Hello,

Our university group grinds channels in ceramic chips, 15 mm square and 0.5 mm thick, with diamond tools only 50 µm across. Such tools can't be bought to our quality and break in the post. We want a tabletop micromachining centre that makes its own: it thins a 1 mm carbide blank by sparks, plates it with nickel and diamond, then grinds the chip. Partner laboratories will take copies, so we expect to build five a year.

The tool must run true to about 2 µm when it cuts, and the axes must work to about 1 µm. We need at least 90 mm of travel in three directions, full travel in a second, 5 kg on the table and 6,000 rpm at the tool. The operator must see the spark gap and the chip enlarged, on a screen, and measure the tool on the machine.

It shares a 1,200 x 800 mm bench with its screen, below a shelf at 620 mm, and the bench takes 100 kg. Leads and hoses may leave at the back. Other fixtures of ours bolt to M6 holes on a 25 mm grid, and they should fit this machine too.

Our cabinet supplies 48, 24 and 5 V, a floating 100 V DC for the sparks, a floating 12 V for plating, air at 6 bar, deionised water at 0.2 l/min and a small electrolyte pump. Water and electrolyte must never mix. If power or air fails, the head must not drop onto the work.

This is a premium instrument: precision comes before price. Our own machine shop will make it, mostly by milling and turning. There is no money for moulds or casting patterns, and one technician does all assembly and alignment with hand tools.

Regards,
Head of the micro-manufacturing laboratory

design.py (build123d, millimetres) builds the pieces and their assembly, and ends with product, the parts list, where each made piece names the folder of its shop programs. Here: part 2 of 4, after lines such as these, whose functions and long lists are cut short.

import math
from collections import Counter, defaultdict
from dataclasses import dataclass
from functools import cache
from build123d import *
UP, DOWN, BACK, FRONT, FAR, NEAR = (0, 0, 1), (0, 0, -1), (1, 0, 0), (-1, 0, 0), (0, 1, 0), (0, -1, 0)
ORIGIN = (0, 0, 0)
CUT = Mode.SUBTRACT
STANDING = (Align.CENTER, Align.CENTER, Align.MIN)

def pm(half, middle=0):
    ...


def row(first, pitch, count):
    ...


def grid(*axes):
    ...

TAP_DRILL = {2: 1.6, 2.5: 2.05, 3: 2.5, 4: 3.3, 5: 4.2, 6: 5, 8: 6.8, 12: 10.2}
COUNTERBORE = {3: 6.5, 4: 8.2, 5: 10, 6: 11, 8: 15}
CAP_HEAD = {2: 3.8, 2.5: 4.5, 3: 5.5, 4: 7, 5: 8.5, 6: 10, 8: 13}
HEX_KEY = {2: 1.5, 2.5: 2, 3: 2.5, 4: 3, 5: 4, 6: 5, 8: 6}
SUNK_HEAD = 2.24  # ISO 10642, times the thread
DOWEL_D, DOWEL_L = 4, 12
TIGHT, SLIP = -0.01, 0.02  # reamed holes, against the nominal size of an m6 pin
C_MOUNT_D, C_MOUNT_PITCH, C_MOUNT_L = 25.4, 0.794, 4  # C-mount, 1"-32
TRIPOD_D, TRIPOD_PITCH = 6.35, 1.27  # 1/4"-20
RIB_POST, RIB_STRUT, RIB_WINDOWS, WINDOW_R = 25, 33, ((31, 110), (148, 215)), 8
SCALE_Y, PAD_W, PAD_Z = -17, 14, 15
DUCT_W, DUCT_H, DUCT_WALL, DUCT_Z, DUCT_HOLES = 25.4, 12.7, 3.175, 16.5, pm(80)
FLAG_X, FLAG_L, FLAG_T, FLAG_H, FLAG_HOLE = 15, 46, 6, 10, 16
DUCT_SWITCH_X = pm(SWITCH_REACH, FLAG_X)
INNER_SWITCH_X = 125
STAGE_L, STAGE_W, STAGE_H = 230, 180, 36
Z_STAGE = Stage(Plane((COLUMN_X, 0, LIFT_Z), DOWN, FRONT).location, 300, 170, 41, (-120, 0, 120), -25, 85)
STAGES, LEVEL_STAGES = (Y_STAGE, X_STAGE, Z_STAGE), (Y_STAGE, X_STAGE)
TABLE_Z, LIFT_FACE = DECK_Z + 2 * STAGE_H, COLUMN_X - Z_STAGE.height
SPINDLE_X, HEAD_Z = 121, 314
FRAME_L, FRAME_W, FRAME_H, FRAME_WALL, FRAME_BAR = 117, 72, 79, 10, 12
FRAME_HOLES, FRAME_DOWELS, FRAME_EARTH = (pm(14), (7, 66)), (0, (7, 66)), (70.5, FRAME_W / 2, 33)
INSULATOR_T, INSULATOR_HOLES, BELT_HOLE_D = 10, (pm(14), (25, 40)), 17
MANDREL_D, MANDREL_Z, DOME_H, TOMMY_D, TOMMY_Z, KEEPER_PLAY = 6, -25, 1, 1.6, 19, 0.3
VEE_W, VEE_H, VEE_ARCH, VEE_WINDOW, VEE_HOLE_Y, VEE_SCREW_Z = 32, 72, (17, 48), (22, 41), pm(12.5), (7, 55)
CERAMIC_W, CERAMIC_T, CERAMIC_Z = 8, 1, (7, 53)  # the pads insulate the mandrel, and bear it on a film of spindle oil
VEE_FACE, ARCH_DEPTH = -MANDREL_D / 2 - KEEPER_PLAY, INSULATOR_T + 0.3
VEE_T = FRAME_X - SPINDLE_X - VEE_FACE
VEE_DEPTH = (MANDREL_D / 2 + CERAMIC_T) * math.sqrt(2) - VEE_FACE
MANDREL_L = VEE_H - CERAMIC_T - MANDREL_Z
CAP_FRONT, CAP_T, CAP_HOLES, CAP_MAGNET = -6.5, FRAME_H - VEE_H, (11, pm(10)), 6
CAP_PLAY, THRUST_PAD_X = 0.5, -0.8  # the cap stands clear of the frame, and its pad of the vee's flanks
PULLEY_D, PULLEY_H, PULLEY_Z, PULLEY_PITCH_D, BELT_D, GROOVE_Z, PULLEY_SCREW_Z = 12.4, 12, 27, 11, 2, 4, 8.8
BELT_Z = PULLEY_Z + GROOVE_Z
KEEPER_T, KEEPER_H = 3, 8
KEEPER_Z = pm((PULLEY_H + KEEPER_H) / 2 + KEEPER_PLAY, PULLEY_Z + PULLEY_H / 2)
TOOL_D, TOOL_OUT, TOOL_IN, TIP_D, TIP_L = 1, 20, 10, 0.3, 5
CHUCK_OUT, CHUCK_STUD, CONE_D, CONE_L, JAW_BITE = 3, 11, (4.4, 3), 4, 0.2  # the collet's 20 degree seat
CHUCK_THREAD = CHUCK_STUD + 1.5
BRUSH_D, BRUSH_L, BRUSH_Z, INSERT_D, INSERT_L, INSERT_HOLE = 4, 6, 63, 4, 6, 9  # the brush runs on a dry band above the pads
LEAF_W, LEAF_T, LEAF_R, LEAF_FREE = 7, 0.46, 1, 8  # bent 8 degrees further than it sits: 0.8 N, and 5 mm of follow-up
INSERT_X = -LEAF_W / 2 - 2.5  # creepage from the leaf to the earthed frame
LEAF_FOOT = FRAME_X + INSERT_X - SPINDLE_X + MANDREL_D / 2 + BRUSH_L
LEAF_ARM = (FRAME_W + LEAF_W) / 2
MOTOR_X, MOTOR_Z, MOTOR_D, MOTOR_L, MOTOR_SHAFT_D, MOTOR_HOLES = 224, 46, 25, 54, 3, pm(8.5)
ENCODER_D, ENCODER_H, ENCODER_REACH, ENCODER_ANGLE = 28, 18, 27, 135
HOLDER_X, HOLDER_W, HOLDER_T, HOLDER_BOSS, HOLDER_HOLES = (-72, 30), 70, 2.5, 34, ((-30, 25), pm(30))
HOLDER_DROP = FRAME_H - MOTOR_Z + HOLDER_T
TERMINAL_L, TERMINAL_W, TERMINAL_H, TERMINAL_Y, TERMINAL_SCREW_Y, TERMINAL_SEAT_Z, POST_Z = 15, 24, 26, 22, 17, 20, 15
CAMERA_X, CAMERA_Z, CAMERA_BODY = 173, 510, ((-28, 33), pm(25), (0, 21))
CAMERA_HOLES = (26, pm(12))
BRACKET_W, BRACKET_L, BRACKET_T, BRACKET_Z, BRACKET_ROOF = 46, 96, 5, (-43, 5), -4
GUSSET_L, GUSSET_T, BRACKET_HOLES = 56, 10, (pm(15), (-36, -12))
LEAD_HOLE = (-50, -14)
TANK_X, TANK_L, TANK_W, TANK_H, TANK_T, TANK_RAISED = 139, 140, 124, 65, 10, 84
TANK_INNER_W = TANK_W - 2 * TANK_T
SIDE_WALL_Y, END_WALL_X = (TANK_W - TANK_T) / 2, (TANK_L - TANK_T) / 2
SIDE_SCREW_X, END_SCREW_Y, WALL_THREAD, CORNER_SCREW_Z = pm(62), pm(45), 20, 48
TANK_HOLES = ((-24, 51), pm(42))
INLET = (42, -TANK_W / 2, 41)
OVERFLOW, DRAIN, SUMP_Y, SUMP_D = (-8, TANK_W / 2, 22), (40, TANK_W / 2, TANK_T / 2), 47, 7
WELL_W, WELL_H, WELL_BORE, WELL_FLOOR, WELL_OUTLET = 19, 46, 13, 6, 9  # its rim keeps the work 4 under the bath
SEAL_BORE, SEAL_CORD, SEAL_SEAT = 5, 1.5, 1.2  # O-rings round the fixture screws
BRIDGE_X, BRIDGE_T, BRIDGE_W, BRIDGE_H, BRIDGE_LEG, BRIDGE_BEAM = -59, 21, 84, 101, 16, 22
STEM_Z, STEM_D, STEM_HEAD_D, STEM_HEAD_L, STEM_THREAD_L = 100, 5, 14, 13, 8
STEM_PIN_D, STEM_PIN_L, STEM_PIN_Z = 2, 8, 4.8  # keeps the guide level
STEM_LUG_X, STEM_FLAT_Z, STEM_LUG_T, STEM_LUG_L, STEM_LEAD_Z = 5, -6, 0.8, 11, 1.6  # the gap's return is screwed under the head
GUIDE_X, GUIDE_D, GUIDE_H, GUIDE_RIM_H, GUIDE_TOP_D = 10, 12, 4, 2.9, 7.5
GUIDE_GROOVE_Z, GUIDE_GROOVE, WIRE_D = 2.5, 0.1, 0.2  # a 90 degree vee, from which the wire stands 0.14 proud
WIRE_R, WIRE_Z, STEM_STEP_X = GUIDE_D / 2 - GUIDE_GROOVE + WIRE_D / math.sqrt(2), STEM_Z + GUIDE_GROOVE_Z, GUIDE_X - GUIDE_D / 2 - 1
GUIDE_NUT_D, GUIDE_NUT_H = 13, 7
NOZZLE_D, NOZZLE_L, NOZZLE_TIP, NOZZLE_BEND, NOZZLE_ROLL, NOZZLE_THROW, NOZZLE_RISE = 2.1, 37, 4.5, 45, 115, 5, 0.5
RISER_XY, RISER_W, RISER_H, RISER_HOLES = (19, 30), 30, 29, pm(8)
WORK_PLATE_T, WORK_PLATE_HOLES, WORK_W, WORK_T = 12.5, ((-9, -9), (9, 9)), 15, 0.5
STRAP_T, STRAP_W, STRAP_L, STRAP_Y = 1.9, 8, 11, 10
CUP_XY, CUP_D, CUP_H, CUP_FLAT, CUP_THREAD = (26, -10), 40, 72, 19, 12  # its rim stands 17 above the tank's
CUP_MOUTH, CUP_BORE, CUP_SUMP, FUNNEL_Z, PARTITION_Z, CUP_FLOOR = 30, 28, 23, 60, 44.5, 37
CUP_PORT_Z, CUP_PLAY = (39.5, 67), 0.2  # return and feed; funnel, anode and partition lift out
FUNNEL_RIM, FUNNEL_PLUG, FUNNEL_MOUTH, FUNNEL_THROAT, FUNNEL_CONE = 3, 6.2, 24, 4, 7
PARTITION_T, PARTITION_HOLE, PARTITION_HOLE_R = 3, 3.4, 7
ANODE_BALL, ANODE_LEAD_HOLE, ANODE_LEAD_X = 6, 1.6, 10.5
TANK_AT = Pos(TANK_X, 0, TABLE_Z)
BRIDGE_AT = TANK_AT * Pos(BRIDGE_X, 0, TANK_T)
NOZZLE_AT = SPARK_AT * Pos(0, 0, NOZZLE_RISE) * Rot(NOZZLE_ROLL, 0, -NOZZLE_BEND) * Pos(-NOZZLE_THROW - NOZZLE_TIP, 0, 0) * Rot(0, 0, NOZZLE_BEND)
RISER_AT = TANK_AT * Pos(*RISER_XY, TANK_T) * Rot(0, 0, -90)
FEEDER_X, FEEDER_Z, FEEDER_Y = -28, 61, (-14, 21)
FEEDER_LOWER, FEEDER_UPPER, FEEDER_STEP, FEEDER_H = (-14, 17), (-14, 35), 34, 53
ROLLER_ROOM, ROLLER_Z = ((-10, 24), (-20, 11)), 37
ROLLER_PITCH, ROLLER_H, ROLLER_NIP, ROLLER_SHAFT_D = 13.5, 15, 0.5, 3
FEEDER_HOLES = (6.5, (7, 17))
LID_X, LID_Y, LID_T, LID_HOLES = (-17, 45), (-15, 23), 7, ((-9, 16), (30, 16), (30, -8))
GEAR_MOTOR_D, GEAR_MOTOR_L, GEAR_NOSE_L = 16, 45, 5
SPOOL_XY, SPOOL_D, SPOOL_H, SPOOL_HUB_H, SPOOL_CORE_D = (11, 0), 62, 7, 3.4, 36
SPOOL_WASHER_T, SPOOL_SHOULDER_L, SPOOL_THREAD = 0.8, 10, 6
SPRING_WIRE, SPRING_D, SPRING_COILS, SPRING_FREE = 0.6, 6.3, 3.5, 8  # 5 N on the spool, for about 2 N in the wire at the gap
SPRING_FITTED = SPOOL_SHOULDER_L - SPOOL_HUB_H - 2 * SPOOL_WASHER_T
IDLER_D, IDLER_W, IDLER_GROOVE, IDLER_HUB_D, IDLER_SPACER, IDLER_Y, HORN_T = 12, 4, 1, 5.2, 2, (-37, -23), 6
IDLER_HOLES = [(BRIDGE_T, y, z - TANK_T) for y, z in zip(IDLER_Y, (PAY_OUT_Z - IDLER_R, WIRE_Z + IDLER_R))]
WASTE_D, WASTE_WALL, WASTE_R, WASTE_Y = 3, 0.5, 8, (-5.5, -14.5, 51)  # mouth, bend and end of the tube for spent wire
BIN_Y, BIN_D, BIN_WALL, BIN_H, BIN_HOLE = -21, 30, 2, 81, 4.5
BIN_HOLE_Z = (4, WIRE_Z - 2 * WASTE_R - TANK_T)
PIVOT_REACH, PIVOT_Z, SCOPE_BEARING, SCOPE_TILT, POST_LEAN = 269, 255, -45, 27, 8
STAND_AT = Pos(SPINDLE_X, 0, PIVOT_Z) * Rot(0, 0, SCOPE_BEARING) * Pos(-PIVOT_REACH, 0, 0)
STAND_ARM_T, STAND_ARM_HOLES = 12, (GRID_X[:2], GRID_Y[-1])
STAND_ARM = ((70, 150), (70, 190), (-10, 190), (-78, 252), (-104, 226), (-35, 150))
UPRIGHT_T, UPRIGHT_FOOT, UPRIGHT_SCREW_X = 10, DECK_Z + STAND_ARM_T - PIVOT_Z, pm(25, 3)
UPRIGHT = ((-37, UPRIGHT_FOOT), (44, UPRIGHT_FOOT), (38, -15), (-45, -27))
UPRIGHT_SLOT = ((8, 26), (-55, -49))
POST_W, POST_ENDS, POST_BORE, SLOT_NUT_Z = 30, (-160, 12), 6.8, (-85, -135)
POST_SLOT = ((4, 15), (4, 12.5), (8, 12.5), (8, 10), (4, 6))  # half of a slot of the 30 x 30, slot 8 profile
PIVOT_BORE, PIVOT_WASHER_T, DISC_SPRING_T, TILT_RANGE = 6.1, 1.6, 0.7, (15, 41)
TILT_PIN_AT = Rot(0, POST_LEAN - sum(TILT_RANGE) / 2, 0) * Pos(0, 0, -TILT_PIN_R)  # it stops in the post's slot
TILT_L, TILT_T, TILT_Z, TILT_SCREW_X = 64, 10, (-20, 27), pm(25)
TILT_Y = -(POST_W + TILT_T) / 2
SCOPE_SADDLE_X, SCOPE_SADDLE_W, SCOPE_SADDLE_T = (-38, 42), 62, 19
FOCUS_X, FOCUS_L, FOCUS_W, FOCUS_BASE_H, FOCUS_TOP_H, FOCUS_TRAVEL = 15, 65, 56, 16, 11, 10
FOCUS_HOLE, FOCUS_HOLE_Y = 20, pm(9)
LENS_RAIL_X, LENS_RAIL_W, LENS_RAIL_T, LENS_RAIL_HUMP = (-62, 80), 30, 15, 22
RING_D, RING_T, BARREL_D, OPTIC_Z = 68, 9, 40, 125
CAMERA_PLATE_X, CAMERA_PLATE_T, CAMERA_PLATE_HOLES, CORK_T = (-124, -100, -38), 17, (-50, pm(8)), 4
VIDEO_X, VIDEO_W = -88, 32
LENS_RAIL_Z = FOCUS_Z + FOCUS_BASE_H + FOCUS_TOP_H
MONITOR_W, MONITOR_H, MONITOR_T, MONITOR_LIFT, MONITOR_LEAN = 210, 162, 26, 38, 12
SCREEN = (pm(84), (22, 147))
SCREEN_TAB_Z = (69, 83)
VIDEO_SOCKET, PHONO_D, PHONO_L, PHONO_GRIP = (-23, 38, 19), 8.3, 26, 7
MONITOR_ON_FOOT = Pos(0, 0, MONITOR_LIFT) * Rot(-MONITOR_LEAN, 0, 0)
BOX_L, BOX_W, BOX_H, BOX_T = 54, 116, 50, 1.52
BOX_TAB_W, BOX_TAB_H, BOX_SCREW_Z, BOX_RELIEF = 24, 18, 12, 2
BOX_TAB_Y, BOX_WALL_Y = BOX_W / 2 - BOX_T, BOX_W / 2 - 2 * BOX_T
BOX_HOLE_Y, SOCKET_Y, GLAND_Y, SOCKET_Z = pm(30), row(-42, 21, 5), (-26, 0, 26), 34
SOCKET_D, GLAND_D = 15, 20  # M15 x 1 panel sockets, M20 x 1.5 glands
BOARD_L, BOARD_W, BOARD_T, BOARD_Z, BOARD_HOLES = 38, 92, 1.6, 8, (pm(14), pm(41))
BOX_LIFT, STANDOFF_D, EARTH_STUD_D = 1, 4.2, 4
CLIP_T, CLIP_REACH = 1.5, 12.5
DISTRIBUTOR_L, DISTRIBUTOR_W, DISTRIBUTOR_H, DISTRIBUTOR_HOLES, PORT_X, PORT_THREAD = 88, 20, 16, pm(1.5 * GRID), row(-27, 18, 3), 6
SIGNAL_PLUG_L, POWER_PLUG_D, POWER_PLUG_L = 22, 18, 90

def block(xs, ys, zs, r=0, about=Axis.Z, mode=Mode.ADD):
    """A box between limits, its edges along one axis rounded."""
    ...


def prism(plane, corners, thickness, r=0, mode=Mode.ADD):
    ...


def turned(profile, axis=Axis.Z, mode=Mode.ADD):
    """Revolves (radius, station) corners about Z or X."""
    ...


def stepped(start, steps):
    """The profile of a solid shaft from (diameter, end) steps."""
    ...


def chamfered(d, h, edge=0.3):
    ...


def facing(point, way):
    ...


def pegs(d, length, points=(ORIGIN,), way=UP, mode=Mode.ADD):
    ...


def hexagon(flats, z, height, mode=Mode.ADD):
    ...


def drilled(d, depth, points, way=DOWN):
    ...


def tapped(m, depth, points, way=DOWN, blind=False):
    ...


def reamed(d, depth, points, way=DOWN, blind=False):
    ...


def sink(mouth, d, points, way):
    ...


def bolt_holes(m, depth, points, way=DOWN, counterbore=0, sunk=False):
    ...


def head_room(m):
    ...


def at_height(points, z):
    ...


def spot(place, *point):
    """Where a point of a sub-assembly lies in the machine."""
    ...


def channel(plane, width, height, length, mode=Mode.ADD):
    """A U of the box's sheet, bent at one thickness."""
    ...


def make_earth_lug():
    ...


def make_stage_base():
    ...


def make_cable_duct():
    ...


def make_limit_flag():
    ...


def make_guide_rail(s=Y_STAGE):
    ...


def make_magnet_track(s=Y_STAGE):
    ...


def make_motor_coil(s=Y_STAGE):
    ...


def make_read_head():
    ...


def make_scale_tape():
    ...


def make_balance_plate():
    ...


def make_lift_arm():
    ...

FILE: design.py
def make_insulator():
    """It carries the live brush. The vee block's feet pass through its notches."""
    with BuildPart() as p:
        block((-INSULATOR_T, 0), pm(FRAME_W / 2), (0, FRAME_H))
        for zs in ((-10, VEE_ARCH[0] + 1.5), (VEE_ARCH[1] - 1.5, FRAME_H + 10)):
            block((-INSULATOR_T, 0), pm(VEE_W / 2 + 1), zs, 3.5, Axis.X, CUT)
        drilled(BELT_HOLE_D, INSULATOR_T, [(0, 0, BELT_Z)], FRONT)
        tapped(4, INSULATOR_T, grid(0, *INSULATOR_HOLES), FRONT)
        drilled(INSERT_D, INSERT_HOLE, [(INSERT_X, FRAME_W / 2, BRUSH_Z)], NEAR)
    return p.part


def make_vee_block():
    """One vee runs through both lands; the feet are dowelled to the head frame."""
    with BuildPart() as p:
        block((0, VEE_T), pm(VEE_W / 2), (0, VEE_H))
        block((VEE_T - ARCH_DEPTH, VEE_T), pm(VEE_W / 2), VEE_ARCH, mode=CUT)
        prism(Plane.XY, [(0, -VEE_DEPTH), (VEE_DEPTH, 0), (0, VEE_DEPTH)], VEE_H, mode=CUT)
        block((0, VEE_T), pm(BELT_HOLE_D / 2), VEE_WINDOW, 4.2, Axis.X, CUT)
        bolt_holes(3, VEE_T, grid(0, VEE_HOLE_Y, VEE_SCREW_Z), BACK)
        tapped(3, VEE_T, grid(0, VEE_HOLE_Y, KEEPER_Z), BACK)
        reamed(DOWEL_D + TIGHT, DOWEL_L / 2, grid(VEE_T, *FRAME_DOWELS), FRONT, blind=True)
        tapped(3, 7, grid(CAP_HOLES[0] - VEE_FACE, CAP_HOLES[1], VEE_H), blind=True)
    return p.part


def make_bearing_pad():
    with BuildPart() as p:
        Box(CERAMIC_W, CERAMIC_W, CERAMIC_T, align=STANDING)
    return p.part


def make_thrust_cap():
    """Its magnet draws the mandrel's domed end up against a pad, with about five times the spindle's weight."""
    with BuildPart() as p:
        block((CAP_FRONT, VEE_FACE + VEE_T - CAP_PLAY), pm(VEE_W / 2), (0, CAP_T), 2)
        drilled(CAP_MAGNET + 0.1, CAP_T, [ORIGIN], UP)
        bolt_holes(3, CAP_T, grid(*CAP_HOLES, CAP_T), sunk=True)
    return p.part


def make_thrust_magnet():
    with BuildPart() as p:
        turned(chamfered(CAP_MAGNET, CAP_MAGNET, 0.2))
    return p.part


def make_keeper():
    with BuildPart() as p:
        block((-KEEPER_T, 0), pm(VEE_W / 2), pm(KEEPER_H / 2), 2, Axis.X)
        bolt_holes(3, KEEPER_T, grid(0, VEE_HOLE_Y, 0), FRONT)
    return p.part


def make_mandrel():
    r = MANDREL_D / 2
    with BuildPart() as p:
        with BuildSketch(Plane.XZ):
            with BuildLine():
                Polyline((0, MANDREL_L), (0, 0), (r, 0), (r, MANDREL_L - DOME_H))
                TangentArc((0, MANDREL_L), (r, MANDREL_L - DOME_H), tangent=(1, 0))
            make_face()
        revolve(axis=Axis.Z)
        Cone(CONE_D[0] / 2, CONE_D[1] / 2, CONE_L, align=STANDING, mode=CUT)
        tapped(3, CHUCK_THREAD, [ORIGIN], UP, blind=True)
        drilled(TOMMY_D, MANDREL_D, [(0, -r, TOMMY_Z)], FAR)  # a pin holds it while the collet is tightened
    return p.part


def pulley(bore):
    turned(chamfered(PULLEY_D, PULLEY_H))
    with Locations((0, 0, GROOVE_Z)):
        Torus(PULLEY_PITCH_D / 2, BELT_D / 2, mode=CUT)
    low, high = pm(BELT_D / 2, GROOVE_Z)
    turned([(PULLEY_PITCH_D / 2, low), (PULLEY_D, low), (PULLEY_D, high), (PULLEY_PITCH_D / 2, high)], mode=CUT)
    reamed(bore + SLIP, PULLEY_H, [(0, 0, PULLEY_H)])
    tapped(2.5, PULLEY_D / 2, [(0, -PULLEY_D / 2, PULLEY_SCREW_Z)], FAR)


def make_spindle_pulley():
    with BuildPart() as p:
        pulley(MANDREL_D)
    return p.part


def make_motor_pulley():
    with BuildPart() as p:
        pulley(MOTOR_SHAFT_D)
    return p.part


def make_belt():
    span, r = MOTOR_X - SPINDLE_X, PULLEY_PITCH_D / 2
    with BuildPart() as p:
        with BuildLine() as loop:
            Line((0, r), (span, r))
            ThreePointArc((span, r), (span + r, 0), (span, -r))
            Line((span, -r), (0, -r))
            ThreePointArc((0, -r), (-r, 0), (0, r))
        with BuildSketch(Plane.YZ), Locations((r, 0)):
            Circle(BELT_D / 2)
        sweep(path=loop.wire())
    return p.part


def make_tool_chuck():
    """A spring collet: its thread draws four jaws, on necks 0.8 thick, into the mandrel's cone."""
    mouth, root = (d / 2 for d in CONE_D)
    neck = CHUCK_OUT + CONE_L + 2
    with BuildPart() as p:
        turned([(0, 0), (mouth - 0.5, 0), (mouth, 0.5), (mouth, CHUCK_OUT), (root, CHUCK_OUT + CONE_L), (0, CHUCK_OUT + CONE_L)])
        turned(stepped(CHUCK_OUT + CONE_L, [(2.4, neck), (3, CHUCK_OUT + CHUCK_STUD)]))
        for side in pm(1):
            block(pm(mouth), (side * 2, side * mouth), (0, CHUCK_OUT - 0.5), mode=CUT)  # spanner flats
        drilled(TOOL_D - JAW_BITE, TOOL_IN, [ORIGIN], UP)
        with Locations(Rot(0, 0, 45), Rot(0, 0, -45)):
            Box(MANDREL_D, 0.25, neck, align=STANDING, mode=CUT)
    return p.part


def make_micro_tool():
    with BuildPart() as p:  # the blank, before its tip is thinned
        turned([(0, -TOOL_OUT), (TIP_D / 2, -TOOL_OUT), (TIP_D / 2, TIP_L - TOOL_OUT), (TOOL_D / 2, TIP_L + 2 - TOOL_OUT), (TOOL_D / 2, TOOL_IN), (0, TOOL_IN)])
    return p.part


def make_brush():
    with BuildPart() as p:
        pegs(BRUSH_D, BRUSH_L)
    return p.part


def make_brush_leaf():
    """From its screw in the insulator's side, it reaches round to press the mandrel into the vee."""
    inner, outer = (-LEAF_FOOT, 0), (-LEAF_FOOT - LEAF_T, LEAF_T)
    with BuildPart() as p:
        with BuildSketch() as section:
            Polygon((LEAF_W / 2, 0), (LEAF_W / 2, LEAF_T), outer, (outer[0], -LEAF_ARM), (inner[0], -LEAF_ARM), inner, align=None)
            for corner, r in ((outer, LEAF_R + LEAF_T), (inner, LEAF_R)):
                fillet(section.vertices().sort_by_distance((*corner, 0))[0], r)
        extrude(amount=LEAF_W / 2, both=True)
        bolt_holes(3, LEAF_T, [ORIGIN], FAR)
    return p.part


def make_motor_holder():
    with BuildPart() as p:
        block(HOLDER_X, pm(HOLDER_W / 2), (0, HOLDER_T), 3)
        block(pm(HOLDER_BOSS / 2), pm(HOLDER_BOSS / 2), (-HOLDER_DROP, 0), 8)
        drilled(MOTOR_D + 2, HOLDER_DROP, [(0, 0, HOLDER_T)])
        drilled(10.1, HOLDER_T, [(0, 0, -HOLDER_DROP)], UP)  # the motor's pilot
        bolt_holes(2.5, HOLDER_T, grid(MOTOR_HOLES, 0, -HOLDER_DROP), UP)
        drilled(30, HOLDER_T, [(CAMERA_X - MOTOR_X, 0, HOLDER_T)])  # the camera's line of sight
        bolt_holes(3, HOLDER_T, grid(*HOLDER_HOLES, HOLDER_T), sunk=True)
    return p.part


def make_spindle_motor():
    with BuildPart() as p:
        turned(stepped(-2, [(10, 0), (MOTOR_D, MOTOR_L), (ENCODER_D, MOTOR_L + ENCODER_H)]))
        with Locations(Pos(0, 0, MOTOR_L + 1) * Rot(0, 0, ENCODER_ANGLE)):
            Box(ENCODER_REACH, 22, ENCODER_H - 2, align=(Align.MIN, Align.CENTER, Align.MIN))
        drilled(MOTOR_SHAFT_D + 0.06, MOTOR_L, [(0, 0, -2)], UP)
        drilled(MOTOR_D - 5, MOTOR_L - 13.8, [(0, 0, 6.9)], UP)
        tapped(2.5, 4, grid(MOTOR_HOLES, 0, 0), UP)
    return p.part


def make_spindle_rotor():
    with BuildPart() as p:
        turned(stepped(PULLEY_Z - MOTOR_Z, [(MOTOR_SHAFT_D, 7), (MOTOR_D - 6, MOTOR_L - 7), (MOTOR_SHAFT_D, MOTOR_L - 3)]))
    return p.part


def make_motor_plug():
    with BuildPart() as p:
        block((0, 14), pm(10), (1, ENCODER_H + 2), 2, Axis.X)
        block((14, 27), pm(7), (4, ENCODER_H - 1), 3, Axis.X)
    return p.part


def make_terminal_block():
    with BuildPart() as p:
        block(pm(TERMINAL_L / 2), (0, TERMINAL_W), (0, TERMINAL_H), 2)
        bolt_holes(3, TERMINAL_H, [(0, TERMINAL_SCREW_Y, TERMINAL_H)], counterbore=TERMINAL_H - TERMINAL_SEAT_Z)
        tapped(4, 9.5, [(0, 0, POST_Z)], FAR, blind=True)
    return p.part


def make_binding_post():
    with BuildPart() as p:
        turned(stepped(-8, [(4, 0), (12, 4), (16, 20)]))
        fillet(p.edges().group_by(Axis.Z)[-1], 4)
    return p.part


def make_camera_bracket():
    (low, top), half = BRACKET_Z, BRACKET_W / 2
    camera_x = CAMERA_X - LIFT_FACE
    with BuildPart() as p:
        block((-BRACKET_L, 0), pm(half), BRACKET_Z)
        block((-BRACKET_L - 10, -BRACKET_T), pm(half), (low - 10, BRACKET_ROOF), 4.2, Axis.Y, CUT)
        prism(Plane.XZ.offset(-GUSSET_T / 2), [(0, low), (0, BRACKET_ROOF), (-GUSSET_L, BRACKET_ROOF), (-BRACKET_T - 2, low)], GUSSET_T)
        fillet(p.edges().filter_by(Axis.Y).sort_by_distance((-GUSSET_L, 0, BRACKET_ROOF))[0], 4.2)
        block((-BRACKET_L, camera_x + CAMERA_BODY[0][1]), pm(half), (0, top), mode=CUT)
        bolt_holes(4, BRACKET_T, grid(0, *BRACKET_HOLES), FRONT)
        bolt_holes(3, -BRACKET_ROOF, grid(camera_x + CAMERA_HOLES[0], CAMERA_HOLES[1], 0))
        drilled(5.5, top - BRACKET_ROOF, [(*LEAD_HOLE, top)])
    return p.part


def make_measuring_camera():
    with BuildPart() as p:
        block(*CAMERA_BODY, 2)
        drilled(C_MOUNT_D, C_MOUNT_L + 2, [ORIGIN], UP)
        tapped(3, 5, grid(*CAMERA_HOLES, 0), UP)
    return p.part


def make_measuring_lens():
    with BuildPart() as p:
        turned(stepped(-65, [(28, -60), (26, -58), (30, -44), (27, -30), (24, -26), (27, 0), (C_MOUNT_D, C_MOUNT_L)]))
        drilled(20, 3, [(0, 0, -65)], UP)
        pegs(4, 20, grid(0, 0, (-33, -40)), (1, -1, 0))  # iris and focus locks
    return p.part


# ======== Tank
def floor_screws(z):
    return grid(SIDE_SCREW_X, pm(SIDE_WALL_Y), z) + grid(pm(END_WALL_X), END_SCREW_Y, z)


def fixture_screws(z):
    bridge = grid(BRIDGE_X + BRIDGE_T / 2, pm((BRIDGE_W - BRIDGE_LEG) / 2), z)
    return bridge + at_height([*(spot(TANK_AT.inverse() * RISER_AT, 0, y, 0) for y in RISER_HOLES), CUP_XY], z)


def make_tank_floor():
    with BuildPart() as p:
        block(pm(TANK_L / 2), pm(TANK_W / 2), (0, TANK_T))
        bolt_holes(3, TANK_T, floor_screws(0), UP, head_room(3))
        bolt_holes(4, TANK_T, fixture_screws(0), UP, head_room(4))
        drilled(COUNTERBORE[4], SEAL_SEAT, fixture_screws(TANK_T))
        bolt_holes(5, TANK_T, grid(*TANK_HOLES, 0), UP)
        drilled(SUMP_D, TANK_T - 2.5, [(DRAIN[0], SUMP_Y, TANK_T)])
        drilled(TAP_DRILL[5], DRAIN[1] - SUMP_Y, [DRAIN], NEAR)
        tapped(5, 6, [DRAIN], NEAR)
    return p.part


def side_wall(side):
    block(pm(TANK_L / 2), pm(TANK_T / 2), (TANK_T, TANK_H))
    tapped(3, WALL_THREAD, grid(SIDE_SCREW_X, 0, TANK_T), UP, blind=True)
    bolt_holes(3, TANK_T, grid(pm(END_WALL_X), side * TANK_T / 2, CORNER_SCREW_Z), (0, -side, 0), head_room(3))


def end_wall(top):
    block(pm(TANK_T / 2), pm(TANK_INNER_W / 2), (TANK_T, top))
    tapped(3, WALL_THREAD, grid(0, END_SCREW_Y, TANK_T), UP, blind=True)
    for side in pm(1):
        tapped(3, 11, [(0, side * TANK_INNER_W / 2, CORNER_SCREW_Z)], (0, -side, 0), blind=True)


def make_far_wall():
    with BuildPart() as p:
        side_wall(1)
        tapped(12, TANK_T, [(OVERFLOW[0], TANK_T / 2, OVERFLOW[2])], NEAR)
    return p.part


def make_near_wall():
    tab = tuple(FEEDER_X + x for x in FEEDER_LOWER)
    with BuildPart() as p:
        side_wall(-1)
        tapped(5, TANK_T, [(INLET[0], -TANK_T / 2, INLET[2])], FAR)
        block(tab, pm(TANK_T / 2), (TANK_H, TANK_RAISED))
        fillet([e for e in p.edges().filter_by(Axis.Y) if abs(e.center().Z - TANK_H) < 0.01 and abs(e.center().X) < TANK_L / 2 - 1], 7)
        tapped(4, TANK_T, grid(FEEDER_X + FEEDER_HOLES[0], -TANK_T / 2, tuple(FEEDER_Z + z for z in FEEDER_HOLES[1])), FAR)
    return p.part


def make_front_wall():
    with BuildPart() as p:
        end_wall(TANK_H)
    return p.part


def make_rear_wall():
    with BuildPart() as p:
        end_wall(TANK_RAISED)
    return p.part


def make_tube_fitting():
    with BuildPart() as p:
        turned(stepped(-6, [(5, 0), (10, 15), (8, 16), (11, 18)]))
        hexagon(10.5, 0, 6)
        drilled(2.5, 24, [(0, 0, 18)])
        drilled(6, 13, [(0, 0, 18)])
    return p.part


def make_overflow_well():
    with BuildPart() as p:
        block(pm(WELL_W / 2), (-WELL_W, 0), (0, WELL_H))
        drilled(WELL_BORE, WELL_H - WELL_FLOOR, [(0, -WELL_W / 2, WELL_H)])
        drilled(WELL_OUTLET, WELL_W / 2, [(0, 0, OVERFLOW[2] - TANK_T)], NEAR)
    return p.part


def make_overflow_barb():
    with BuildPart() as p:
        turned(stepped(-9, [(12, 0), (10, 22)]))
        hexagon(17, 0, 5)
        drilled(7.5, 31, [(0, 0, 22)])
    return p.part


def make_partition():
    """It lies under the anode, and evens out the flow to the cell's return."""
    with BuildPart() as p:
        pegs(CUP_BORE - 2 * CUP_PLAY, PARTITION_T)
        with PolarLocations(PARTITION_HOLE_R, 6):
            Cylinder(PARTITION_HOLE / 2, PARTITION_T, align=STANDING, mode=CUT)
    return p.part


def make_wire_bridge():
    _, horn_y, horn_z = IDLER_HOLES[0]
    horn_r = BRIDGE_W / 2 + horn_y
    with BuildPart() as p:
        block((0, BRIDGE_T), pm(BRIDGE_W / 2), (0, horn_z + horn_r))
        block((0, BRIDGE_T), (horn_y + horn_r, BRIDGE_W), (BRIDGE_H, 2 * BRIDGE_H), 7, Axis.X, CUT)
        block((0, BRIDGE_T - HORN_T), pm(BRIDGE_W / 2), (BRIDGE_H, 2 * BRIDGE_H), mode=CUT)  # leaves a horn for the upper idler
        block((0, BRIDGE_T), pm(BRIDGE_W / 2 - BRIDGE_LEG), (-20, BRIDGE_H - BRIDGE_BEAM), WINDOW_R, Axis.X, CUT)
        drilled(STEM_D + 0.1, BRIDGE_T, [(0, 0, STEM_Z - TANK_T)], BACK)
        reamed(STEM_PIN_D + SLIP, STEM_PIN_L - 2, [(BRIDGE_T, 0, STEM_Z + STEM_PIN_Z - TANK_T)], FRONT, blind=True)
        drilled(NOZZLE_D + 0.1, BRIDGE_T, [(0, *spot(BRIDGE_AT.inverse() * NOZZLE_AT)[1:])], BACK)
        tapped(3, HORN_T + 1, IDLER_HOLES, FRONT, blind=True)
        tapped(4, 12, grid(BRIDGE_T / 2, pm((BRIDGE_W - BRIDGE_LEG) / 2), 0), UP, blind=True)
    return p.part


def make_wire_idler():
    r, hub, shield = IDLER_D / 2, IDLER_HUB_D / 2 + 0.03, 4
    half = [(hub, 0.3), (shield, 0.3), (shield, 0), (r, 0), (r, IDLER_W / 2 - IDLER_GROOVE)]
    with BuildPart() as p:
        turned([*half, (r - IDLER_GROOVE, IDLER_W / 2), *((x, IDLER_W - z) for x, z in reversed(half))])
    return p.part


def make_guide_stem():
    r = STEM_HEAD_D / 2
    with BuildPart() as p:
        turned(stepped(-BRIDGE_T - STEM_THREAD_L, [(STEM_D, 0), (STEM_HEAD_D, STEM_HEAD_L)]), Axis.X)
        chamfer(p.edges().sort_by(Axis.X)[0], 0.6)
        block((STEM_STEP_X, STEM_HEAD_L), pm(r), (0, r), mode=CUT)
        block((0, STEM_HEAD_L), pm(r), (-r, STEM_FLAT_Z), mode=CUT)
        tapped(3, r, grid((STEM_LUG_X, GUIDE_X), 0, 0))
        drilled(STEM_PIN_D + TIGHT, STEM_STEP_X, [(0, 0, STEM_PIN_Z)], BACK)
    return p.part


def make_stem_lug():
    with BuildPart() as p:
        pegs(5.5, STEM_LUG_T)
        block((0, 6), pm(1.3), (0, STEM_LUG_T))
        pegs(3, 6, [(STEM_LUG_L, 0, STEM_LEAD_Z)], FRONT)
        drilled(3.2, STEM_LUG_T, [ORIGIN], UP)
    return p.part


def make_wire_guide():
    r = GUIDE_D / 2
    low, high = pm(GUIDE_GROOVE, GUIDE_GROOVE_Z)
    with BuildPart() as p:  # the top falls away to the rim, out of the way of the jet and the tool's shoulder
        turned([(0, 0), (r, 0), (r, low), (r - GUIDE_GROOVE, GUIDE_GROOVE_Z), (r, high), (r, GUIDE_RIM_H), (GUIDE_TOP_D / 2, GUIDE_H), (0, GUIDE_H)])
        bolt_holes(3, GUIDE_H, [(0, 0, GUIDE_H)], sunk=True)
    return p.part


def make_guide_nut():
    with BuildPart() as p:
        turned(chamfered(GUIDE_NUT_D, GUIDE_NUT_H, 1))
        tapped(STEM_D, GUIDE_NUT_H, [ORIGIN], UP)
    return p.part


def make_work_riser():
    with BuildPart() as p:
        block(pm(RISER_W / 2), pm(RISER_W / 2), (0, RISER_H), 3)
        tapped(4, 12, grid(0, RISER_HOLES, 0), UP, blind=True)
        tapped(4, 10, at_height(WORK_PLATE_HOLES, RISER_H), blind=True)
    return p.part


def make_work_plate():
    with BuildPart() as p:
        block(pm(RISER_W / 2), pm(RISER_W / 2), (-WORK_PLATE_T, 0), 3)
        block(pm(STRAP_W / 2), (STRAP_Y + 2.5, RISER_W / 2), (0, WORK_T))  # heel for the strap
        bolt_holes(4, WORK_PLATE_T, at_height(WORK_PLATE_HOLES, 0), counterbore=head_room(4))
        tapped(3, 7.5, [(0, STRAP_Y, 0)], blind=True)
    return p.part


def make_work_strap():
    with BuildPart() as p:
        block(pm(STRAP_W / 2), (RISER_W / 2 - STRAP_L, RISER_W / 2), (0, STRAP_T), 1)
        bolt_holes(3, STRAP_T, [(0, STRAP_Y, STRAP_T)])
    return p.part


def make_workpiece():
    with BuildPart() as p:
        Box(WORK_W, WORK_W, WORK_T, align=STANDING)
    return p.part


def make_anode_cup():
    """The plating cell holds its own bath: in above the funnel, down past the tool, and out at the floor."""
    with BuildPart() as p:
        turned(chamfered(CUP_D, CUP_H))
        for d, floor in ((CUP_MOUTH, FUNNEL_Z), (CUP_BORE, PARTITION_Z), (CUP_SUMP, CUP_FLOOR)):
            drilled(d, CUP_H - floor, [(0, 0, CUP_H)])
        sink(CUP_MOUTH + 0.6, CUP_MOUTH, [(0, 0, CUP_H)], DOWN)
        block((CUP_FLAT, CUP_D), pm(CUP_D / 2), (0, CUP_H), mode=CUT)
        tapped(5, CUP_FLAT, grid(CUP_FLAT, 0, CUP_PORT_Z), FRONT)
        tapped(4, CUP_THREAD, [ORIGIN], UP, blind=True)
    return p.part


def make_funnel():
    plug, rim = (CUP_BORE - CUP_PLAY) / 2, (CUP_MOUTH - 2 * CUP_PLAY) / 2
    with BuildPart() as p:
        turned([(FUNNEL_THROAT / 2, -FUNNEL_PLUG), (plug - 0.5, -FUNNEL_PLUG), (plug, 1 - FUNNEL_PLUG), (plug, 0), (rim, 0),
                (rim, FUNNEL_RIM), (FUNNEL_MOUTH / 2, FUNNEL_RIM), (FUNNEL_THROAT / 2, FUNNEL_RIM - FUNNEL_CONE)])
        drilled(ANODE_LEAD_HOLE, FUNNEL_PLUG + FUNNEL_RIM, [(ANODE_LEAD_X, 0, FUNNEL_RIM)])
    return p.part


def make_anode_ring():
    r = (CUP_BORE - ANODE_BALL) / 2 - 0.05
    with BuildPart() as p:
        turned([(r - 0.5, -0.25), (r + 0.5, -0.25), (r + 0.5, 0.25), (r - 0.5, 0.25)])
        with PolarLocations(r, 11):
            Sphere(ANODE_BALL / 2)
    return p.part


def make_fixture_seal():
    with BuildPart() as p:
        Torus((SEAL_BORE + SEAL_CORD) / 2, SEAL_CORD / 2)
    return p.part


def make_hose_barb():
    with BuildPart() as p:
        turned(stepped(-3.5, [(5, 0), (2.6, 9)]))
        hexagon(7, 0, 3)
        drilled(1.6, 12.5, [(0, 0, 9)])
    return p.part


def make_nozzle():
    start = (-NOZZLE_L, 0)
    with BuildPart() as p:
        with BuildLine() as way:
            FilletPolyline(start, (0, 0), spot(Rot(0, 0, -NOZZLE_BEND), NOZZLE_TIP, 0, 0), radius=6)
        with BuildSketch(Plane.YZ.offset(start[0])):
            Circle(NOZZLE_D / 2)
            Circle(0.8, mode=CUT)
        sweep(path=way.wire())
    return p.part


# ======== Wire feeder
def make_feeder_housing():
    wire_z = WIRE_Z - FEEDER_Z
    with BuildPart() as p:
        block(FEEDER_LOWER, FEEDER_Y, (0, FEEDER_STEP))
        block(FEEDER_UPPER, FEEDER_Y, (FEEDER_STEP, FEEDER_H))
        block(*ROLLER_ROOM, (ROLLER_Z, FEEDER_H), 5, mode=CUT)
        tapped(6, GEAR_NOSE_L + 2, [ORIGIN], UP)
        drilled(TAP_DRILL[6], ROLLER_Z, [ORIGIN], UP)
        reamed(ROLLER_SHAFT_D + TIGHT, 5, [(ROLLER_PITCH, 0, ROLLER_Z)], blind=True)
        bolt_holes(4, FEEDER_Y[1] - FEEDER_Y[0], grid(FEEDER_HOLES[0], FEEDER_Y[0], FEEDER_HOLES[1]), FAR)
        drilled(3.4, FEEDER_Y[1], [(ROLLER_PITCH / 2, FEEDER_Y[1], wire_z)], NEAR)
        drilled(WASTE_D + 0.1, FEEDER_Y[1] - FEEDER_Y[0], [(ROLLER_PITCH / 2, FEEDER_Y[0], wire_z - 2 * WASTE_R)], FAR)
        tapped(3, 8, at_height(LID_HOLES, FEEDER_H), blind=True)
    return p.part


def make_feeder_lid():
    with BuildPart() as p:
        block(LID_X, LID_Y, (0, LID_T), 4)
        bolt_holes(3, LID_T, at_height(LID_HOLES, LID_T), sunk=True)
        drilled(ROLLER_SHAFT_D + 0.1, LID_T, [ORIGIN], UP)  # the drive shaft's outer bearing
        tapped(3, LID_T, [(*SPOOL_XY, LID_T)])
    return p.part


def make_feed_motor():
    d = GEAR_MOTOR_D
    with BuildPart() as p:
        turned(stepped(-GEAR_MOTOR_L, [(d - 2, -18), (d - 1, -10), (d - 2, 0), (6, GEAR_NOSE_L)]))
        turned(stepped(-8.1, [(9.2, -2.9), (ROLLER_SHAFT_D + 0.06, GEAR_NOSE_L)]), mode=CUT)
    return p.part


def make_feed_shaft():
    top = FEEDER_H + LID_T - 1
    with BuildPart() as p:
        turned(stepped(-8, [(9, -3), (ROLLER_SHAFT_D, top)]))
        block((1, 2), pm(2), (ROLLER_Z + 0.5, top), mode=CUT)  # driving flat
    return p.part


def make_drive_roller():
    with BuildPart() as p:
        turned(chamfered(ROLLER_PITCH + ROLLER_NIP, ROLLER_H, 0.8))
        drilled(ROLLER_SHAFT_D - 0.2, ROLLER_H, [ORIGIN], UP)
        block((1, 2), pm(2), (0, ROLLER_H))
    return p.part


def make_pinch_roller():
    with BuildPart() as p:
        turned(chamfered(ROLLER_PITCH + ROLLER_NIP, ROLLER_H + 0.7, 0.8))
        drilled(ROLLER_SHAFT_D + 0.06, ROLLER_H + 1, [ORIGIN], UP)
    return p.part


def make_wire_spool():
    with BuildPart() as p:
        turned(stepped(0, [(SPOOL_D, 2), (SPOOL_CORE_D, SPOOL_H - 2), (SPOOL_D, SPOOL_H)]))
        turned(stepped(0, [(4.1, SPOOL_HUB_H), (13, SPOOL_H)]), mode=CUT)
    return p.part


def make_spool_screw():
    with BuildPart() as p:
        turned(stepped(-SPOOL_THREAD, [(3, 0), (4, SPOOL_SHOULDER_L), (8, SPOOL_SHOULDER_L + 3)]))
        hexagon(2, SPOOL_SHOULDER_L + 1.2, 1.8, CUT)
    return p.part


def make_spool_spring():
    with BuildPart() as p:
        pegs(SPRING_D, SPRING_FITTED)
        drilled(SPRING_D - 2 * SPRING_WIRE, SPRING_FITTED, [ORIGIN], UP)
    return p.part


def make_waste_tube():
    """The rollers push the spent wire through it, back into the bin in the tank."""
    mouth, bend, end = WASTE_Y
    with BuildPart() as p:
        with BuildLine(Plane.YZ) as way:
            Line((mouth, 0), (bend, 0))
            ThreePointArc((bend, 0), (bend - WASTE_R, -WASTE_R), (bend, -2 * WASTE_R))
            Line((bend, -2 * WASTE_R), (end, -2 * WASTE_R))
        with BuildSketch(Plane.XZ.offset(-mouth)):
            Circle(WASTE_D / 2)
            Circle(WASTE_D / 2 - WASTE_WALL, mode=CUT)
        sweep(path=way.wire())
    return p.part


def make_wire_bin():
    with BuildPart() as p:
        pegs(BIN_D, BIN_H)
        drilled(BIN_D - 2 * BIN_WALL, BIN_H, [ORIGIN], UP)
        drilled(BIN_HOLE, BIN_D / 2, grid(0, 0, BIN_HOLE_Z), NEAR)
    return p.part


def make_feeder_plug():
    with BuildPart() as p:
        block(pm(9), pm(5), (0, 6), 1)
        block(pm(4), pm(2), (6, 7.5))  # latch
    return p.part


# ======== Microscope
def upright_screws(z):
    return at_height([spot(STAND_AT, x, (POST_W + UPRIGHT_T) / 2, 0) for x in UPRIGHT_SCREW_X], z)

def make_stand_arm():
    with BuildPart() as p:
        prism(Plane.XY, STAND_ARM, STAND_ARM_T, 10)
        bolt_holes(6, STAND_ARM_T, grid(*STAND_ARM_HOLES, STAND_ARM_T), counterbore=head_room(6))
        bolt_holes(5, STAND_ARM_T, upright_screws(0), UP, head_room(5))
    return p.part


def make_stand_upright():
    with BuildPart() as p:
        prism(Plane.XZ.offset(-UPRIGHT_T), UPRIGHT, UPRIGHT_T)
        fillet(p.edges().filter_by(Axis.Y).sort_by(Axis.Z)[-2:], 14)
        block(UPRIGHT_SLOT[0], (0, UPRIGHT_T), UPRIGHT_SLOT[1], 2.9, Axis.Y, CUT)
        bolt_holes(6, UPRIGHT_T, [spot(Rot(0, POST_LEAN, 0), 0, 0, z) for z in SLOT_NUT_Z], FAR)
        tapped(5, 12, grid(UPRIGHT_SCREW_X, UPRIGHT_T / 2, UPRIGHT_FOOT), UP, blind=True)
    return p.part


def post_outline():
    side = [(POST_W / 2, POST_W / 2), *POST_SLOT, *((-x, y) for x, y in reversed(POST_SLOT))]
    return [(x * c - y * s, x * s + y * c) for c, s in ((1, 0), (0, 1), (-1, 0), (0, -1)) for x, y in side]


def make_stand_post():
    low, high = POST_ENDS
    with BuildPart() as p:
        prism(Plane.XY.offset(low), post_outline(), high - low)
        drilled(POST_BORE, high - low, [(0, 0, high)])
        drilled(PIVOT_BORE, POST_W, [(0, -POST_W / 2, 0)], FAR)
    return p.part


def make_slot_nut():
    half = [(3.8, 14.5), (3.8, 12.5), (7.5, 12.5), (7.5, 10.2), (4.5, 7.5)]
    with BuildPart() as p:
        prism(Plane.XY.offset(-9), half + [(-x, y) for x, y in reversed(half)], 18)
        tapped(6, POST_W / 2, [ORIGIN], FAR)
    return p.part


def make_tilt_plate():
    with BuildPart() as p:
        block(pm(TILT_L / 2), pm(TILT_T / 2), TILT_Z)
        drilled(PIVOT_BORE, TILT_T, [(0, -TILT_T / 2, 0)], FAR)
        reamed(DOWEL_D + TIGHT, DOWEL_L / 2, [spot(TILT_PIN_AT, 0, TILT_T / 2, 0)], NEAR, blind=True)
        tapped(5, 14, grid(TILT_SCREW_X, 0, TILT_Z[1]), blind=True)
    return p.part


def make_scope_saddle():
    with BuildPart() as p:
        block(SCOPE_SADDLE_X, pm(SCOPE_SADDLE_W / 2), (0, SCOPE_SADDLE_T), 8)
        bolt_holes(5, SCOPE_SADDLE_T, grid(TILT_SCREW_X, TILT_Y, SCOPE_SADDLE_T), counterbore=head_room(5))
        bolt_holes(4, SCOPE_SADDLE_T, grid(pm(FOCUS_HOLE, FOCUS_X), FOCUS_HOLE_Y, 0), UP, head_room(4))
    return p.part


def dovetail(play, mode):
    prism(Plane.YZ.offset(-FOCUS_L / 2), [(-12 - play, 0), (12 + play, 0), (15 + play, -5 - play), (-15 - play, -5 - play)], FOCUS_L, mode=mode)


def make_focus_base():
    side = -FOCUS_W / 2
    with BuildPart() as p:
        block(pm(FOCUS_L / 2), pm(FOCUS_W / 2), (-FOCUS_BASE_H, 0), 2)
        dovetail(0.04, CUT)
        block(pm(FOCUS_TRAVEL + 2), pm(3), (-9, 0), mode=CUT)
        block((-16, -6), (side - 13, side), (-14, -1), 2, Axis.X)
        pegs(8, 20, [(-6, side - 7, -7.5)], BACK)  # micrometer sleeve and thimble
        pegs(12, 26, [(4, side - 7, -7.5)], BACK)
        tapped(4, 7, grid(pm(FOCUS_HOLE), FOCUS_HOLE_Y, -FOCUS_BASE_H), UP)
    return p.part


def make_focus_slide():
    with BuildPart() as p:
        block(pm(FOCUS_L / 2), pm(FOCUS_W / 2), (0, FOCUS_TOP_H), 2)
        dovetail(0, Mode.ADD)
        block(pm(2), pm(2.5), (-8.5, 0))
        tapped(4, 9, grid(pm(FOCUS_HOLE), 0, FOCUS_TOP_H))
    return p.part


def make_lens_rail():
    with BuildPart() as p:
        block(LENS_RAIL_X, pm(LENS_RAIL_W / 2), (0, LENS_RAIL_T))
        block(pm(FOCUS_L / 2 + 2, FOCUS_X), pm(LENS_RAIL_W / 2), (0, LENS_RAIL_HUMP))
        bolt_holes(4, LENS_RAIL_HUMP, grid(pm(FOCUS_HOLE, FOCUS_X), 0, LENS_RAIL_HUMP), counterbore=head_room(4))
        tapped(4, LENS_RAIL_T, grid(*CAMERA_PLATE_HOLES, LENS_RAIL_T))
        tapped(5, 12, [(LENS_RAIL_X[1], 0, LENS_RAIL_T / 2)], FRONT, blind=True)
    return p.part


def make_lens_ring():
    foot = LENS_RAIL_Z - OPTIC_Z
    with BuildPart() as p:
        with BuildSketch(Plane.YZ) as outline:
            Circle(RING_D / 2)
            Rectangle(LENS_RAIL_W, -foot, align=(Align.CENTER, Align.MAX))
            fillet(outline.vertices().group_by(Axis.Y)[1], 8)
            Circle(BARREL_D / 2 + 0.05, mode=CUT)
        extrude(amount=RING_T)
        bolt_holes(5, RING_T, [(0, 0, foot + LENS_RAIL_T / 2)], BACK)
        tapped(4, RING_D / 2, [(RING_T / 2, 0, RING_D / 2)])
    return p.part


def make_wing_screw():
    with BuildPart() as p:
        turned(stepped(-18, [(5, 0), (11, 6)]))
        block(pm(14), pm(2), (3, 12), 3, Axis.Y)
    return p.part


def make_camera_plate():
    tail, step, nose = CAMERA_PLATE_X
    with BuildPart() as p:
        block((tail, nose), pm(VIDEO_W / 2 + 2), (0, CAMERA_PLATE_T), 4)
        block((tail, step), pm(VIDEO_W), (0, 6), mode=CUT)
        bolt_holes(4, CAMERA_PLATE_T, grid(*CAMERA_PLATE_HOLES, CAMERA_PLATE_T), counterbore=head_room(4))
        bolt_holes(6, CAMERA_PLATE_T, [(VIDEO_X, 0, CAMERA_PLATE_T)])
    return p.part


def make_camera_pad():
    with BuildPart() as p:
        block(pm(32), pm(VIDEO_W / 2 + 1), (0, CORK_T), 3)
        bolt_holes(6, CORK_T, [ORIGIN], UP)
    return p.part


def make_thumb_screw():
    with BuildPart() as p:
        turned(stepped(-26, [(TRIPOD_D, 0), (26, 6), (8, 13), (11, 22)]))
    return p.part


def make_video_camera():
    half = VIDEO_W / 2
    with BuildPart() as p:
        block(pm(half), pm(half), pm(half), 2, Axis.X)
        pegs(11, 20, [(-half, -5, -4)], FRONT)  # BNC plug
        pegs(7, 12, [(-half, 7, 6)], FRONT)  # supply plug
        drilled(C_MOUNT_D, C_MOUNT_L + 2, [(half, 0, 0)], FRONT)
        drilled(TRIPOD_D, 7, [(0, 0, -half)], UP)
    return p.part


def make_zoom_lens():
    steps = [(C_MOUNT_D, 0), (28, 3), (33, 12), (32, 26), (35, 118), (34, 120), (38, 142), (BARREL_D, 177), (36, 202), (34, 204), (37, 218), (34, 220), (36, 233)]
    with BuildPart() as p:
        turned(stepped(-C_MOUNT_L, steps), Axis.X)
        drilled(28, 4, [(steps[-1][1], 0, 0)], FRONT)
        pegs(3, 27, [(31, 0, 0)])  # zoom lock
        (_, start), (d, end) = steps[-4:-2]
        with Locations(Plane.YZ.offset(start)), PolarLocations(d / 2, 18):  # ribs of the front ring
            Box(0.8, 2, end - start, align=STANDING, mode=CUT)
    return p.part


# ======== Monitor
def make_monitor_case():
    xs, zs = SCREEN
    with BuildPart() as p:
        block(pm(MONITOR_W / 2), (0, MONITOR_T), (0, MONITOR_H), 4, Axis.Y)
        fillet(p.edges().group_by(Axis.Y)[-1], 3)
        block(xs, (0, 6), zs, mode=CUT)
        chamfer(p.faces().sort_by(Axis.Y)[0].inner_wires()[0].edges(), 3.5)
        for x in xs:
            block(pm(8, x), (-0.8, 4), SCREEN_TAB_Z, 1, Axis.Y)
        for z in row(110, 6, 6):  # vents
            block(pm(60), (MONITOR_T - 1.5, MONITOR_T), (z, z + 2), mode=CUT)
    return p.part


def make_monitor_screen():
    with BuildPart() as p:
        block(SCREEN[0], (4, 6), SCREEN[1])
    return p.part


def make_monitor_key():
    with BuildPart() as p:
        with BuildSketch(Plane.XZ):
            Ellipse(5, 2.5)
        extrude(amount=1.5)
    return p.part


def make_monitor_window():
    with BuildPart() as p:  # for the remote control
        block(pm(3.5), (-0.5, 0), pm(2.5), 0.8, Axis.Y)
    return p.part


def make_video_plug():
    with BuildPart() as p:
        turned([(0, 0), (5.2, 0), (5.2, 14), (3, 25), (0, 25)])
        drilled(PHONO_D, PHONO_GRIP, [ORIGIN], UP)
    return p.part


def make_monitor_foot():
    half = [(0, 18), (74, -40), (84, -18), (30, 42), (68, 92), (50, 104), (0, 68)]
    back = [spot(MONITOR_ON_FOOT, 0, MONITOR_T, z)[1:] for z in (4, 60)]
    with BuildPart() as p:
        prism(Plane.XY, half + [(-x, y) for x, y in half[-2:0:-1]], 11, 9)
        fillet(p.edges().group_by(Axis.Z)[-1], 7)
        with Locations((0, 43, 10)):
            Cone(22, 17, 16, align=STANDING)
        prism(Plane.YZ.offset(-14), [(30, 24), *back, (back[1][0] + 14, back[1][1] - 3), (52, 24)], 28)
        pegs(11, 14, [VIDEO_SOCKET], BACK)
    return p.part


# ======== Junction box
def make_box_tray():
    with BuildPart() as p:
        channel(Plane.XZ, BOX_L, BOX_H - BOX_T, 2 * BOX_WALL_Y)
        for y in pm(BOX_WALL_Y):
            block(pm(BOX_TAB_W / 2 + BOX_RELIEF), pm(BOX_T + 1, y), (0, BOX_T), mode=CUT)
        channel(Plane.YZ, 2 * BOX_TAB_Y, BOX_TAB_H, BOX_TAB_W)
        drilled(STANDOFF_D, BOX_W, [(0, -BOX_W / 2, BOX_SCREW_Z)], FAR)
        bolt_holes(4, BOX_L, grid(-BOX_L / 2, BOX_HOLE_Y, BOX_SCREW_Z), BACK)  # the rear pair lets the key through
        drilled(GLAND_D + 0.5, BOX_T, grid(-BOX_L / 2, GLAND_Y, SOCKET_Z), BACK)
        drilled(SOCKET_D + 0.5, BOX_T, grid(BOX_L / 2, SOCKET_Y, SOCKET_Z), FRONT)
        drilled(STANDOFF_D, BOX_T, grid(*BOARD_HOLES, 0), UP)
        drilled(EARTH_STUD_D, BOX_T, [(BOX_L / 2, 0, BOX_SCREW_Z)], FRONT)
    return p.part


def make_box_cover():
    with BuildPart() as p:
        channel(Plane.YZ, BOX_W, BOX_H, BOX_L)
        bolt_holes(3, BOX_W, [(0, -BOX_W / 2, BOX_H - BOX_SCREW_Z)], FAR)
    return p.part


def make_discharge_board():
    with BuildPart() as p:
        Box(BOARD_L, BOARD_W, BOARD_T, align=STANDING)
        drilled(3.2, BOARD_T, grid(*BOARD_HOLES, BOARD_T))
    return p.part


def make_panel_socket(code):
    with BuildPart() as p:
        turned(stepped(-8, [(SOCKET_D, 0), (18, 3), (15.5, 16)]))
        drilled(12, 9, [(0, 0, 16)])
        with Locations(Rot(0, 0, 0), Rot(0, 0, code)), Locations((0, 5.75, 7)):  # keys
            Box(1.6, 1.5, 9, align=STANDING)
    return p.part


def make_gland(bore):
    with BuildPart() as p:  # the insert grips each cable in a hole of its own; one bore is drawn
        turned(stepped(-6, [(GLAND_D, 0), (24, 4), (22, 19)]))
        fillet(p.edges().group_by(Axis.Z)[-1], 3)
        drilled(bore, 25, [(0, 0, -6)], UP)
    return p.part


def make_cable_clip(d):
    axis = [(-6, CLIP_REACH, d / 2 + CLIP_T + 0.2)]
    with BuildPart() as p:
        block(pm(6), (-6, CLIP_REACH), (0, CLIP_T))
        pegs(d + 2 * CLIP_T, 12, axis, BACK)
        drilled(d, 12, axis, BACK)
        bolt_holes(6, CLIP_T, [ORIGIN], UP)
    return p.part


def make_signal_distributor():
    with BuildPart() as p:
        block(pm(DISTRIBUTOR_L / 2), pm(DISTRIBUTOR_W / 2), (0, DISTRIBUTOR_H), 3)
        bolt_holes(6, DISTRIBUTOR_H, grid(DISTRIBUTOR_HOLES, 0, DISTRIBUTOR_H))
        drilled(8, PORT_THREAD + 2, grid(PORT_X, DISTRIBUTOR_W / 2, DISTRIBUTOR_H / 2), NEAR)
    return p.part


def make_signal_plug():
    with BuildPart() as p:
        turned(stepped(-PORT_THREAD, [(8, 0), (11, 7), (9, SIGNAL_PLUG_L - 5), (6, SIGNAL_PLUG_L)]))
    return p.part


def make_motor_connector():
    half, body = POWER_PLUG_L / 2, POWER_PLUG_D
    with BuildPart() as p:  # plug and socket, drawn mated
        turned(stepped(-half, [(11, 8 - half), (body, -10), (body - 3, -7), (body - 1, 7), (body - 3, 10), (body, half - 8), (11, half)]), Axis.X)
    return p.part


def make_clinch_nut():
    with BuildPart() as p:
        turned(stepped(-0.9, [(STANDOFF_D, 0), (6.3, 1.5)]))
        drilled(3, 2.4, [(0, 0, 1.5)])
    return p.part


# ======== Standard parts
@cache
def make_screw(name):
    standard, size = name.split(" M")
    m, length = map(float, size.split("x"))
    key = HEX_KEY[m]
    with BuildPart() as p:
        pegs(m, length, way=DOWN)
        if standard == "ISO4762":
            pegs(CAP_HEAD[m], m)
            hexagon(key, m, -0.55 * m, CUT)
        elif standard == "ISO10642":
            turned([(0, 0), (SUNK_HEAD * m / 2, 0), (0, -SUNK_HEAD * m / 2)])
            hexagon(0.8 * key, 0, -0.5 * m, CUT)
        elif standard == "ISO7380":
            pegs(1.9 * m, 0.55 * m)
            fillet(p.edges().group_by(Axis.Z)[-1], 0.45 * m)
            hexagon(0.8 * key, 0.55 * m, -0.4 * m, CUT)
        else:
            hexagon(m / 2, 0, -0.4 * m, CUT)
    return p.part


@cache
def make_nut(m, flats, height):
    with BuildPart() as p:
        hexagon(flats, 0, height)
        drilled(m, height, [ORIGIN], UP)
    return p.part


@cache
def make_ring(bore, d, height):
    with BuildPart() as p:
        pegs(d, height)
        drilled(bore, height, [ORIGIN], UP)
    return p.part


def make_insert():
    with BuildPart() as p:
        pegs(INSERT_D, INSERT_L, way=DOWN)
        drilled(3, INSERT_L, [ORIGIN])
    return p.part


@cache
def make_dowel(d=DOWEL_D, length=DOWEL_L):
    with BuildPart() as p:
        turned(chamfered(d, length, d / 10))
    return p.part


SCREWS = {
    "Foot screw": "ISO4762 M6x25", "Column screw": "ISO4762 M8x25", "Rib screw": "ISO4762 M6x30", "Regulator screw": "ISO4762 M4x45",
    "Stage screw": "ISO4762 M6x16", "Rail screw": "ISO4762 M3x12", "Track screw": "ISO10642 M3x10", "Carriage screw": "ISO4762 M3x10",
    "Coil screw": "ISO4762 M3x10", "Duct screw": "ISO10642 M3x35", "Flag screw": "ISO10642 M3x12", "Switch screw": "ISO4762 M2x5",
    "Side screw": "ISO10642 M4x8", "Cheek screw": "ISO4762 M4x16", "Balance screw": "ISO4762 M5x16", "Shelf screw": "ISO4762 M5x20",
    "Arm screw": "ISO4762 M4x16", "Coupling screw": "ISO4762 M5x16", "Adapter screw": "ISO4762 M5x20", "Head screw": "ISO4762 M5x20",
    "Frame screw": "ISO4762 M5x20", "Insulator screw": "ISO4762 M4x18", "Vee screw": "ISO4762 M3x30", "Keeper screw": "ISO7380 M3x8",
    "Pulley screw": "ISO4026 M2.5x3", "Brush screw": "ISO7380 M3x8", "Holder screw": "ISO10642 M3x10", "Motor screw": "ISO4762 M2.5x6",
    "Terminal screw": "ISO4762 M3x25", "Bracket screw": "ISO4762 M4x12", "Camera screw": "ISO4762 M3x8", "Wall screw": "ISO4762 M3x25",
    "Fixture screw": "ISO4762 M4x16", "Tank screw": "ISO4762 M5x20", "Work plate screw": "ISO4762 M4x16", "Strap screw": "ISO7380 M3x8",
    "Guide screw": "ISO10642 M3x10", "Feeder screw": "ISO4762 M4x45", "Lid screw": "ISO10642 M3x12", "Stand screw": "ISO4762 M6x16",
    "Upright screw": "ISO4762 M5x16", "Post screw": "ISO4762 M6x18", "Pivot screw": "ISO4762 M6x55", "Tilt screw": "ISO4762 M5x25",
    "Focus screw": "ISO4762 M4x20", "Lens rail screw": "ISO4762 M4x25", "Camera plate screw": "ISO4762 M4x20", "Lens screw": "ISO4026 M4x12",
    "Box screw": "ISO7380 M4x10", "Cover screw": "ISO7380 M3x6", "Board screw": "ISO7380 M3x6", "Cap screw": "ISO10642 M3x12",
    "Earth screw": "ISO4762 M4x10", "Clip screw": "ISO7380 M6x10", "Distributor screw": "ISO4762 M6x25", "Idler screw": "ISO7380 M3x12",
    "Corner screw": "ISO4762 M3x16", "Edge screw": "ISO7380 M3x8", "Lead clip screw": "ISO4762 M2.5x6", "Stem screw": "ISO7380 M3x6",
}


def copies(piece, place, points, way=UP):
    return [place * facing(point, way) * piece for point in points]


def screws(name, place, points, way=DOWN):
    """Screws whose heads bear at the points, driven that way."""
    return copies(make_screw(SCREWS[name]), place, points, -Vector(way))


if __name__ == "__main__":
    stage_base, rail, track, coil, reader, tape = make_stage_base(), make_guide_rail(), make_magnet_track(), make_motor_coil(), make_read_head(), make_scale_tape()
    duct, flag, balance_plate, lift_arm = make_cable_duct(), make_limit_flag(), make_balance_plate(), make_lift_arm()
    clinch_nut, clip, earth_lug, distributor, signal_plug = make_clinch_nut(), make_cable_clip(5), make_earth_lug(), make_signal_distributor(), make_signal_plug()
    pad, barb, idler, connector = make_bearing_pad(), make_hose_barb(), make_wire_idler(), make_motor_connector()
    here, lift = Location(), Z_STAGE.at
    both_sides = (Rot(0, 0, 180), here)
    ducts = [s.at * Pos(0, -(STAGE_W + DUCT_W) / 2, DUCT_Z) for s in LEVEL_STAGES]
    flags = [s.at * Pos(FLAG_X, -STAGE_W / 2, STAGE_H) for s in LEVEL_STAGES]
    switches = [at * Pos(x, 0, DUCT_H / 2) for at in ducts for x in DUCT_SWITCH_X] + [lift * Pos(x, SCALE_Y, PAD_Z) for x in pm(INNER_SWITCH_X)]
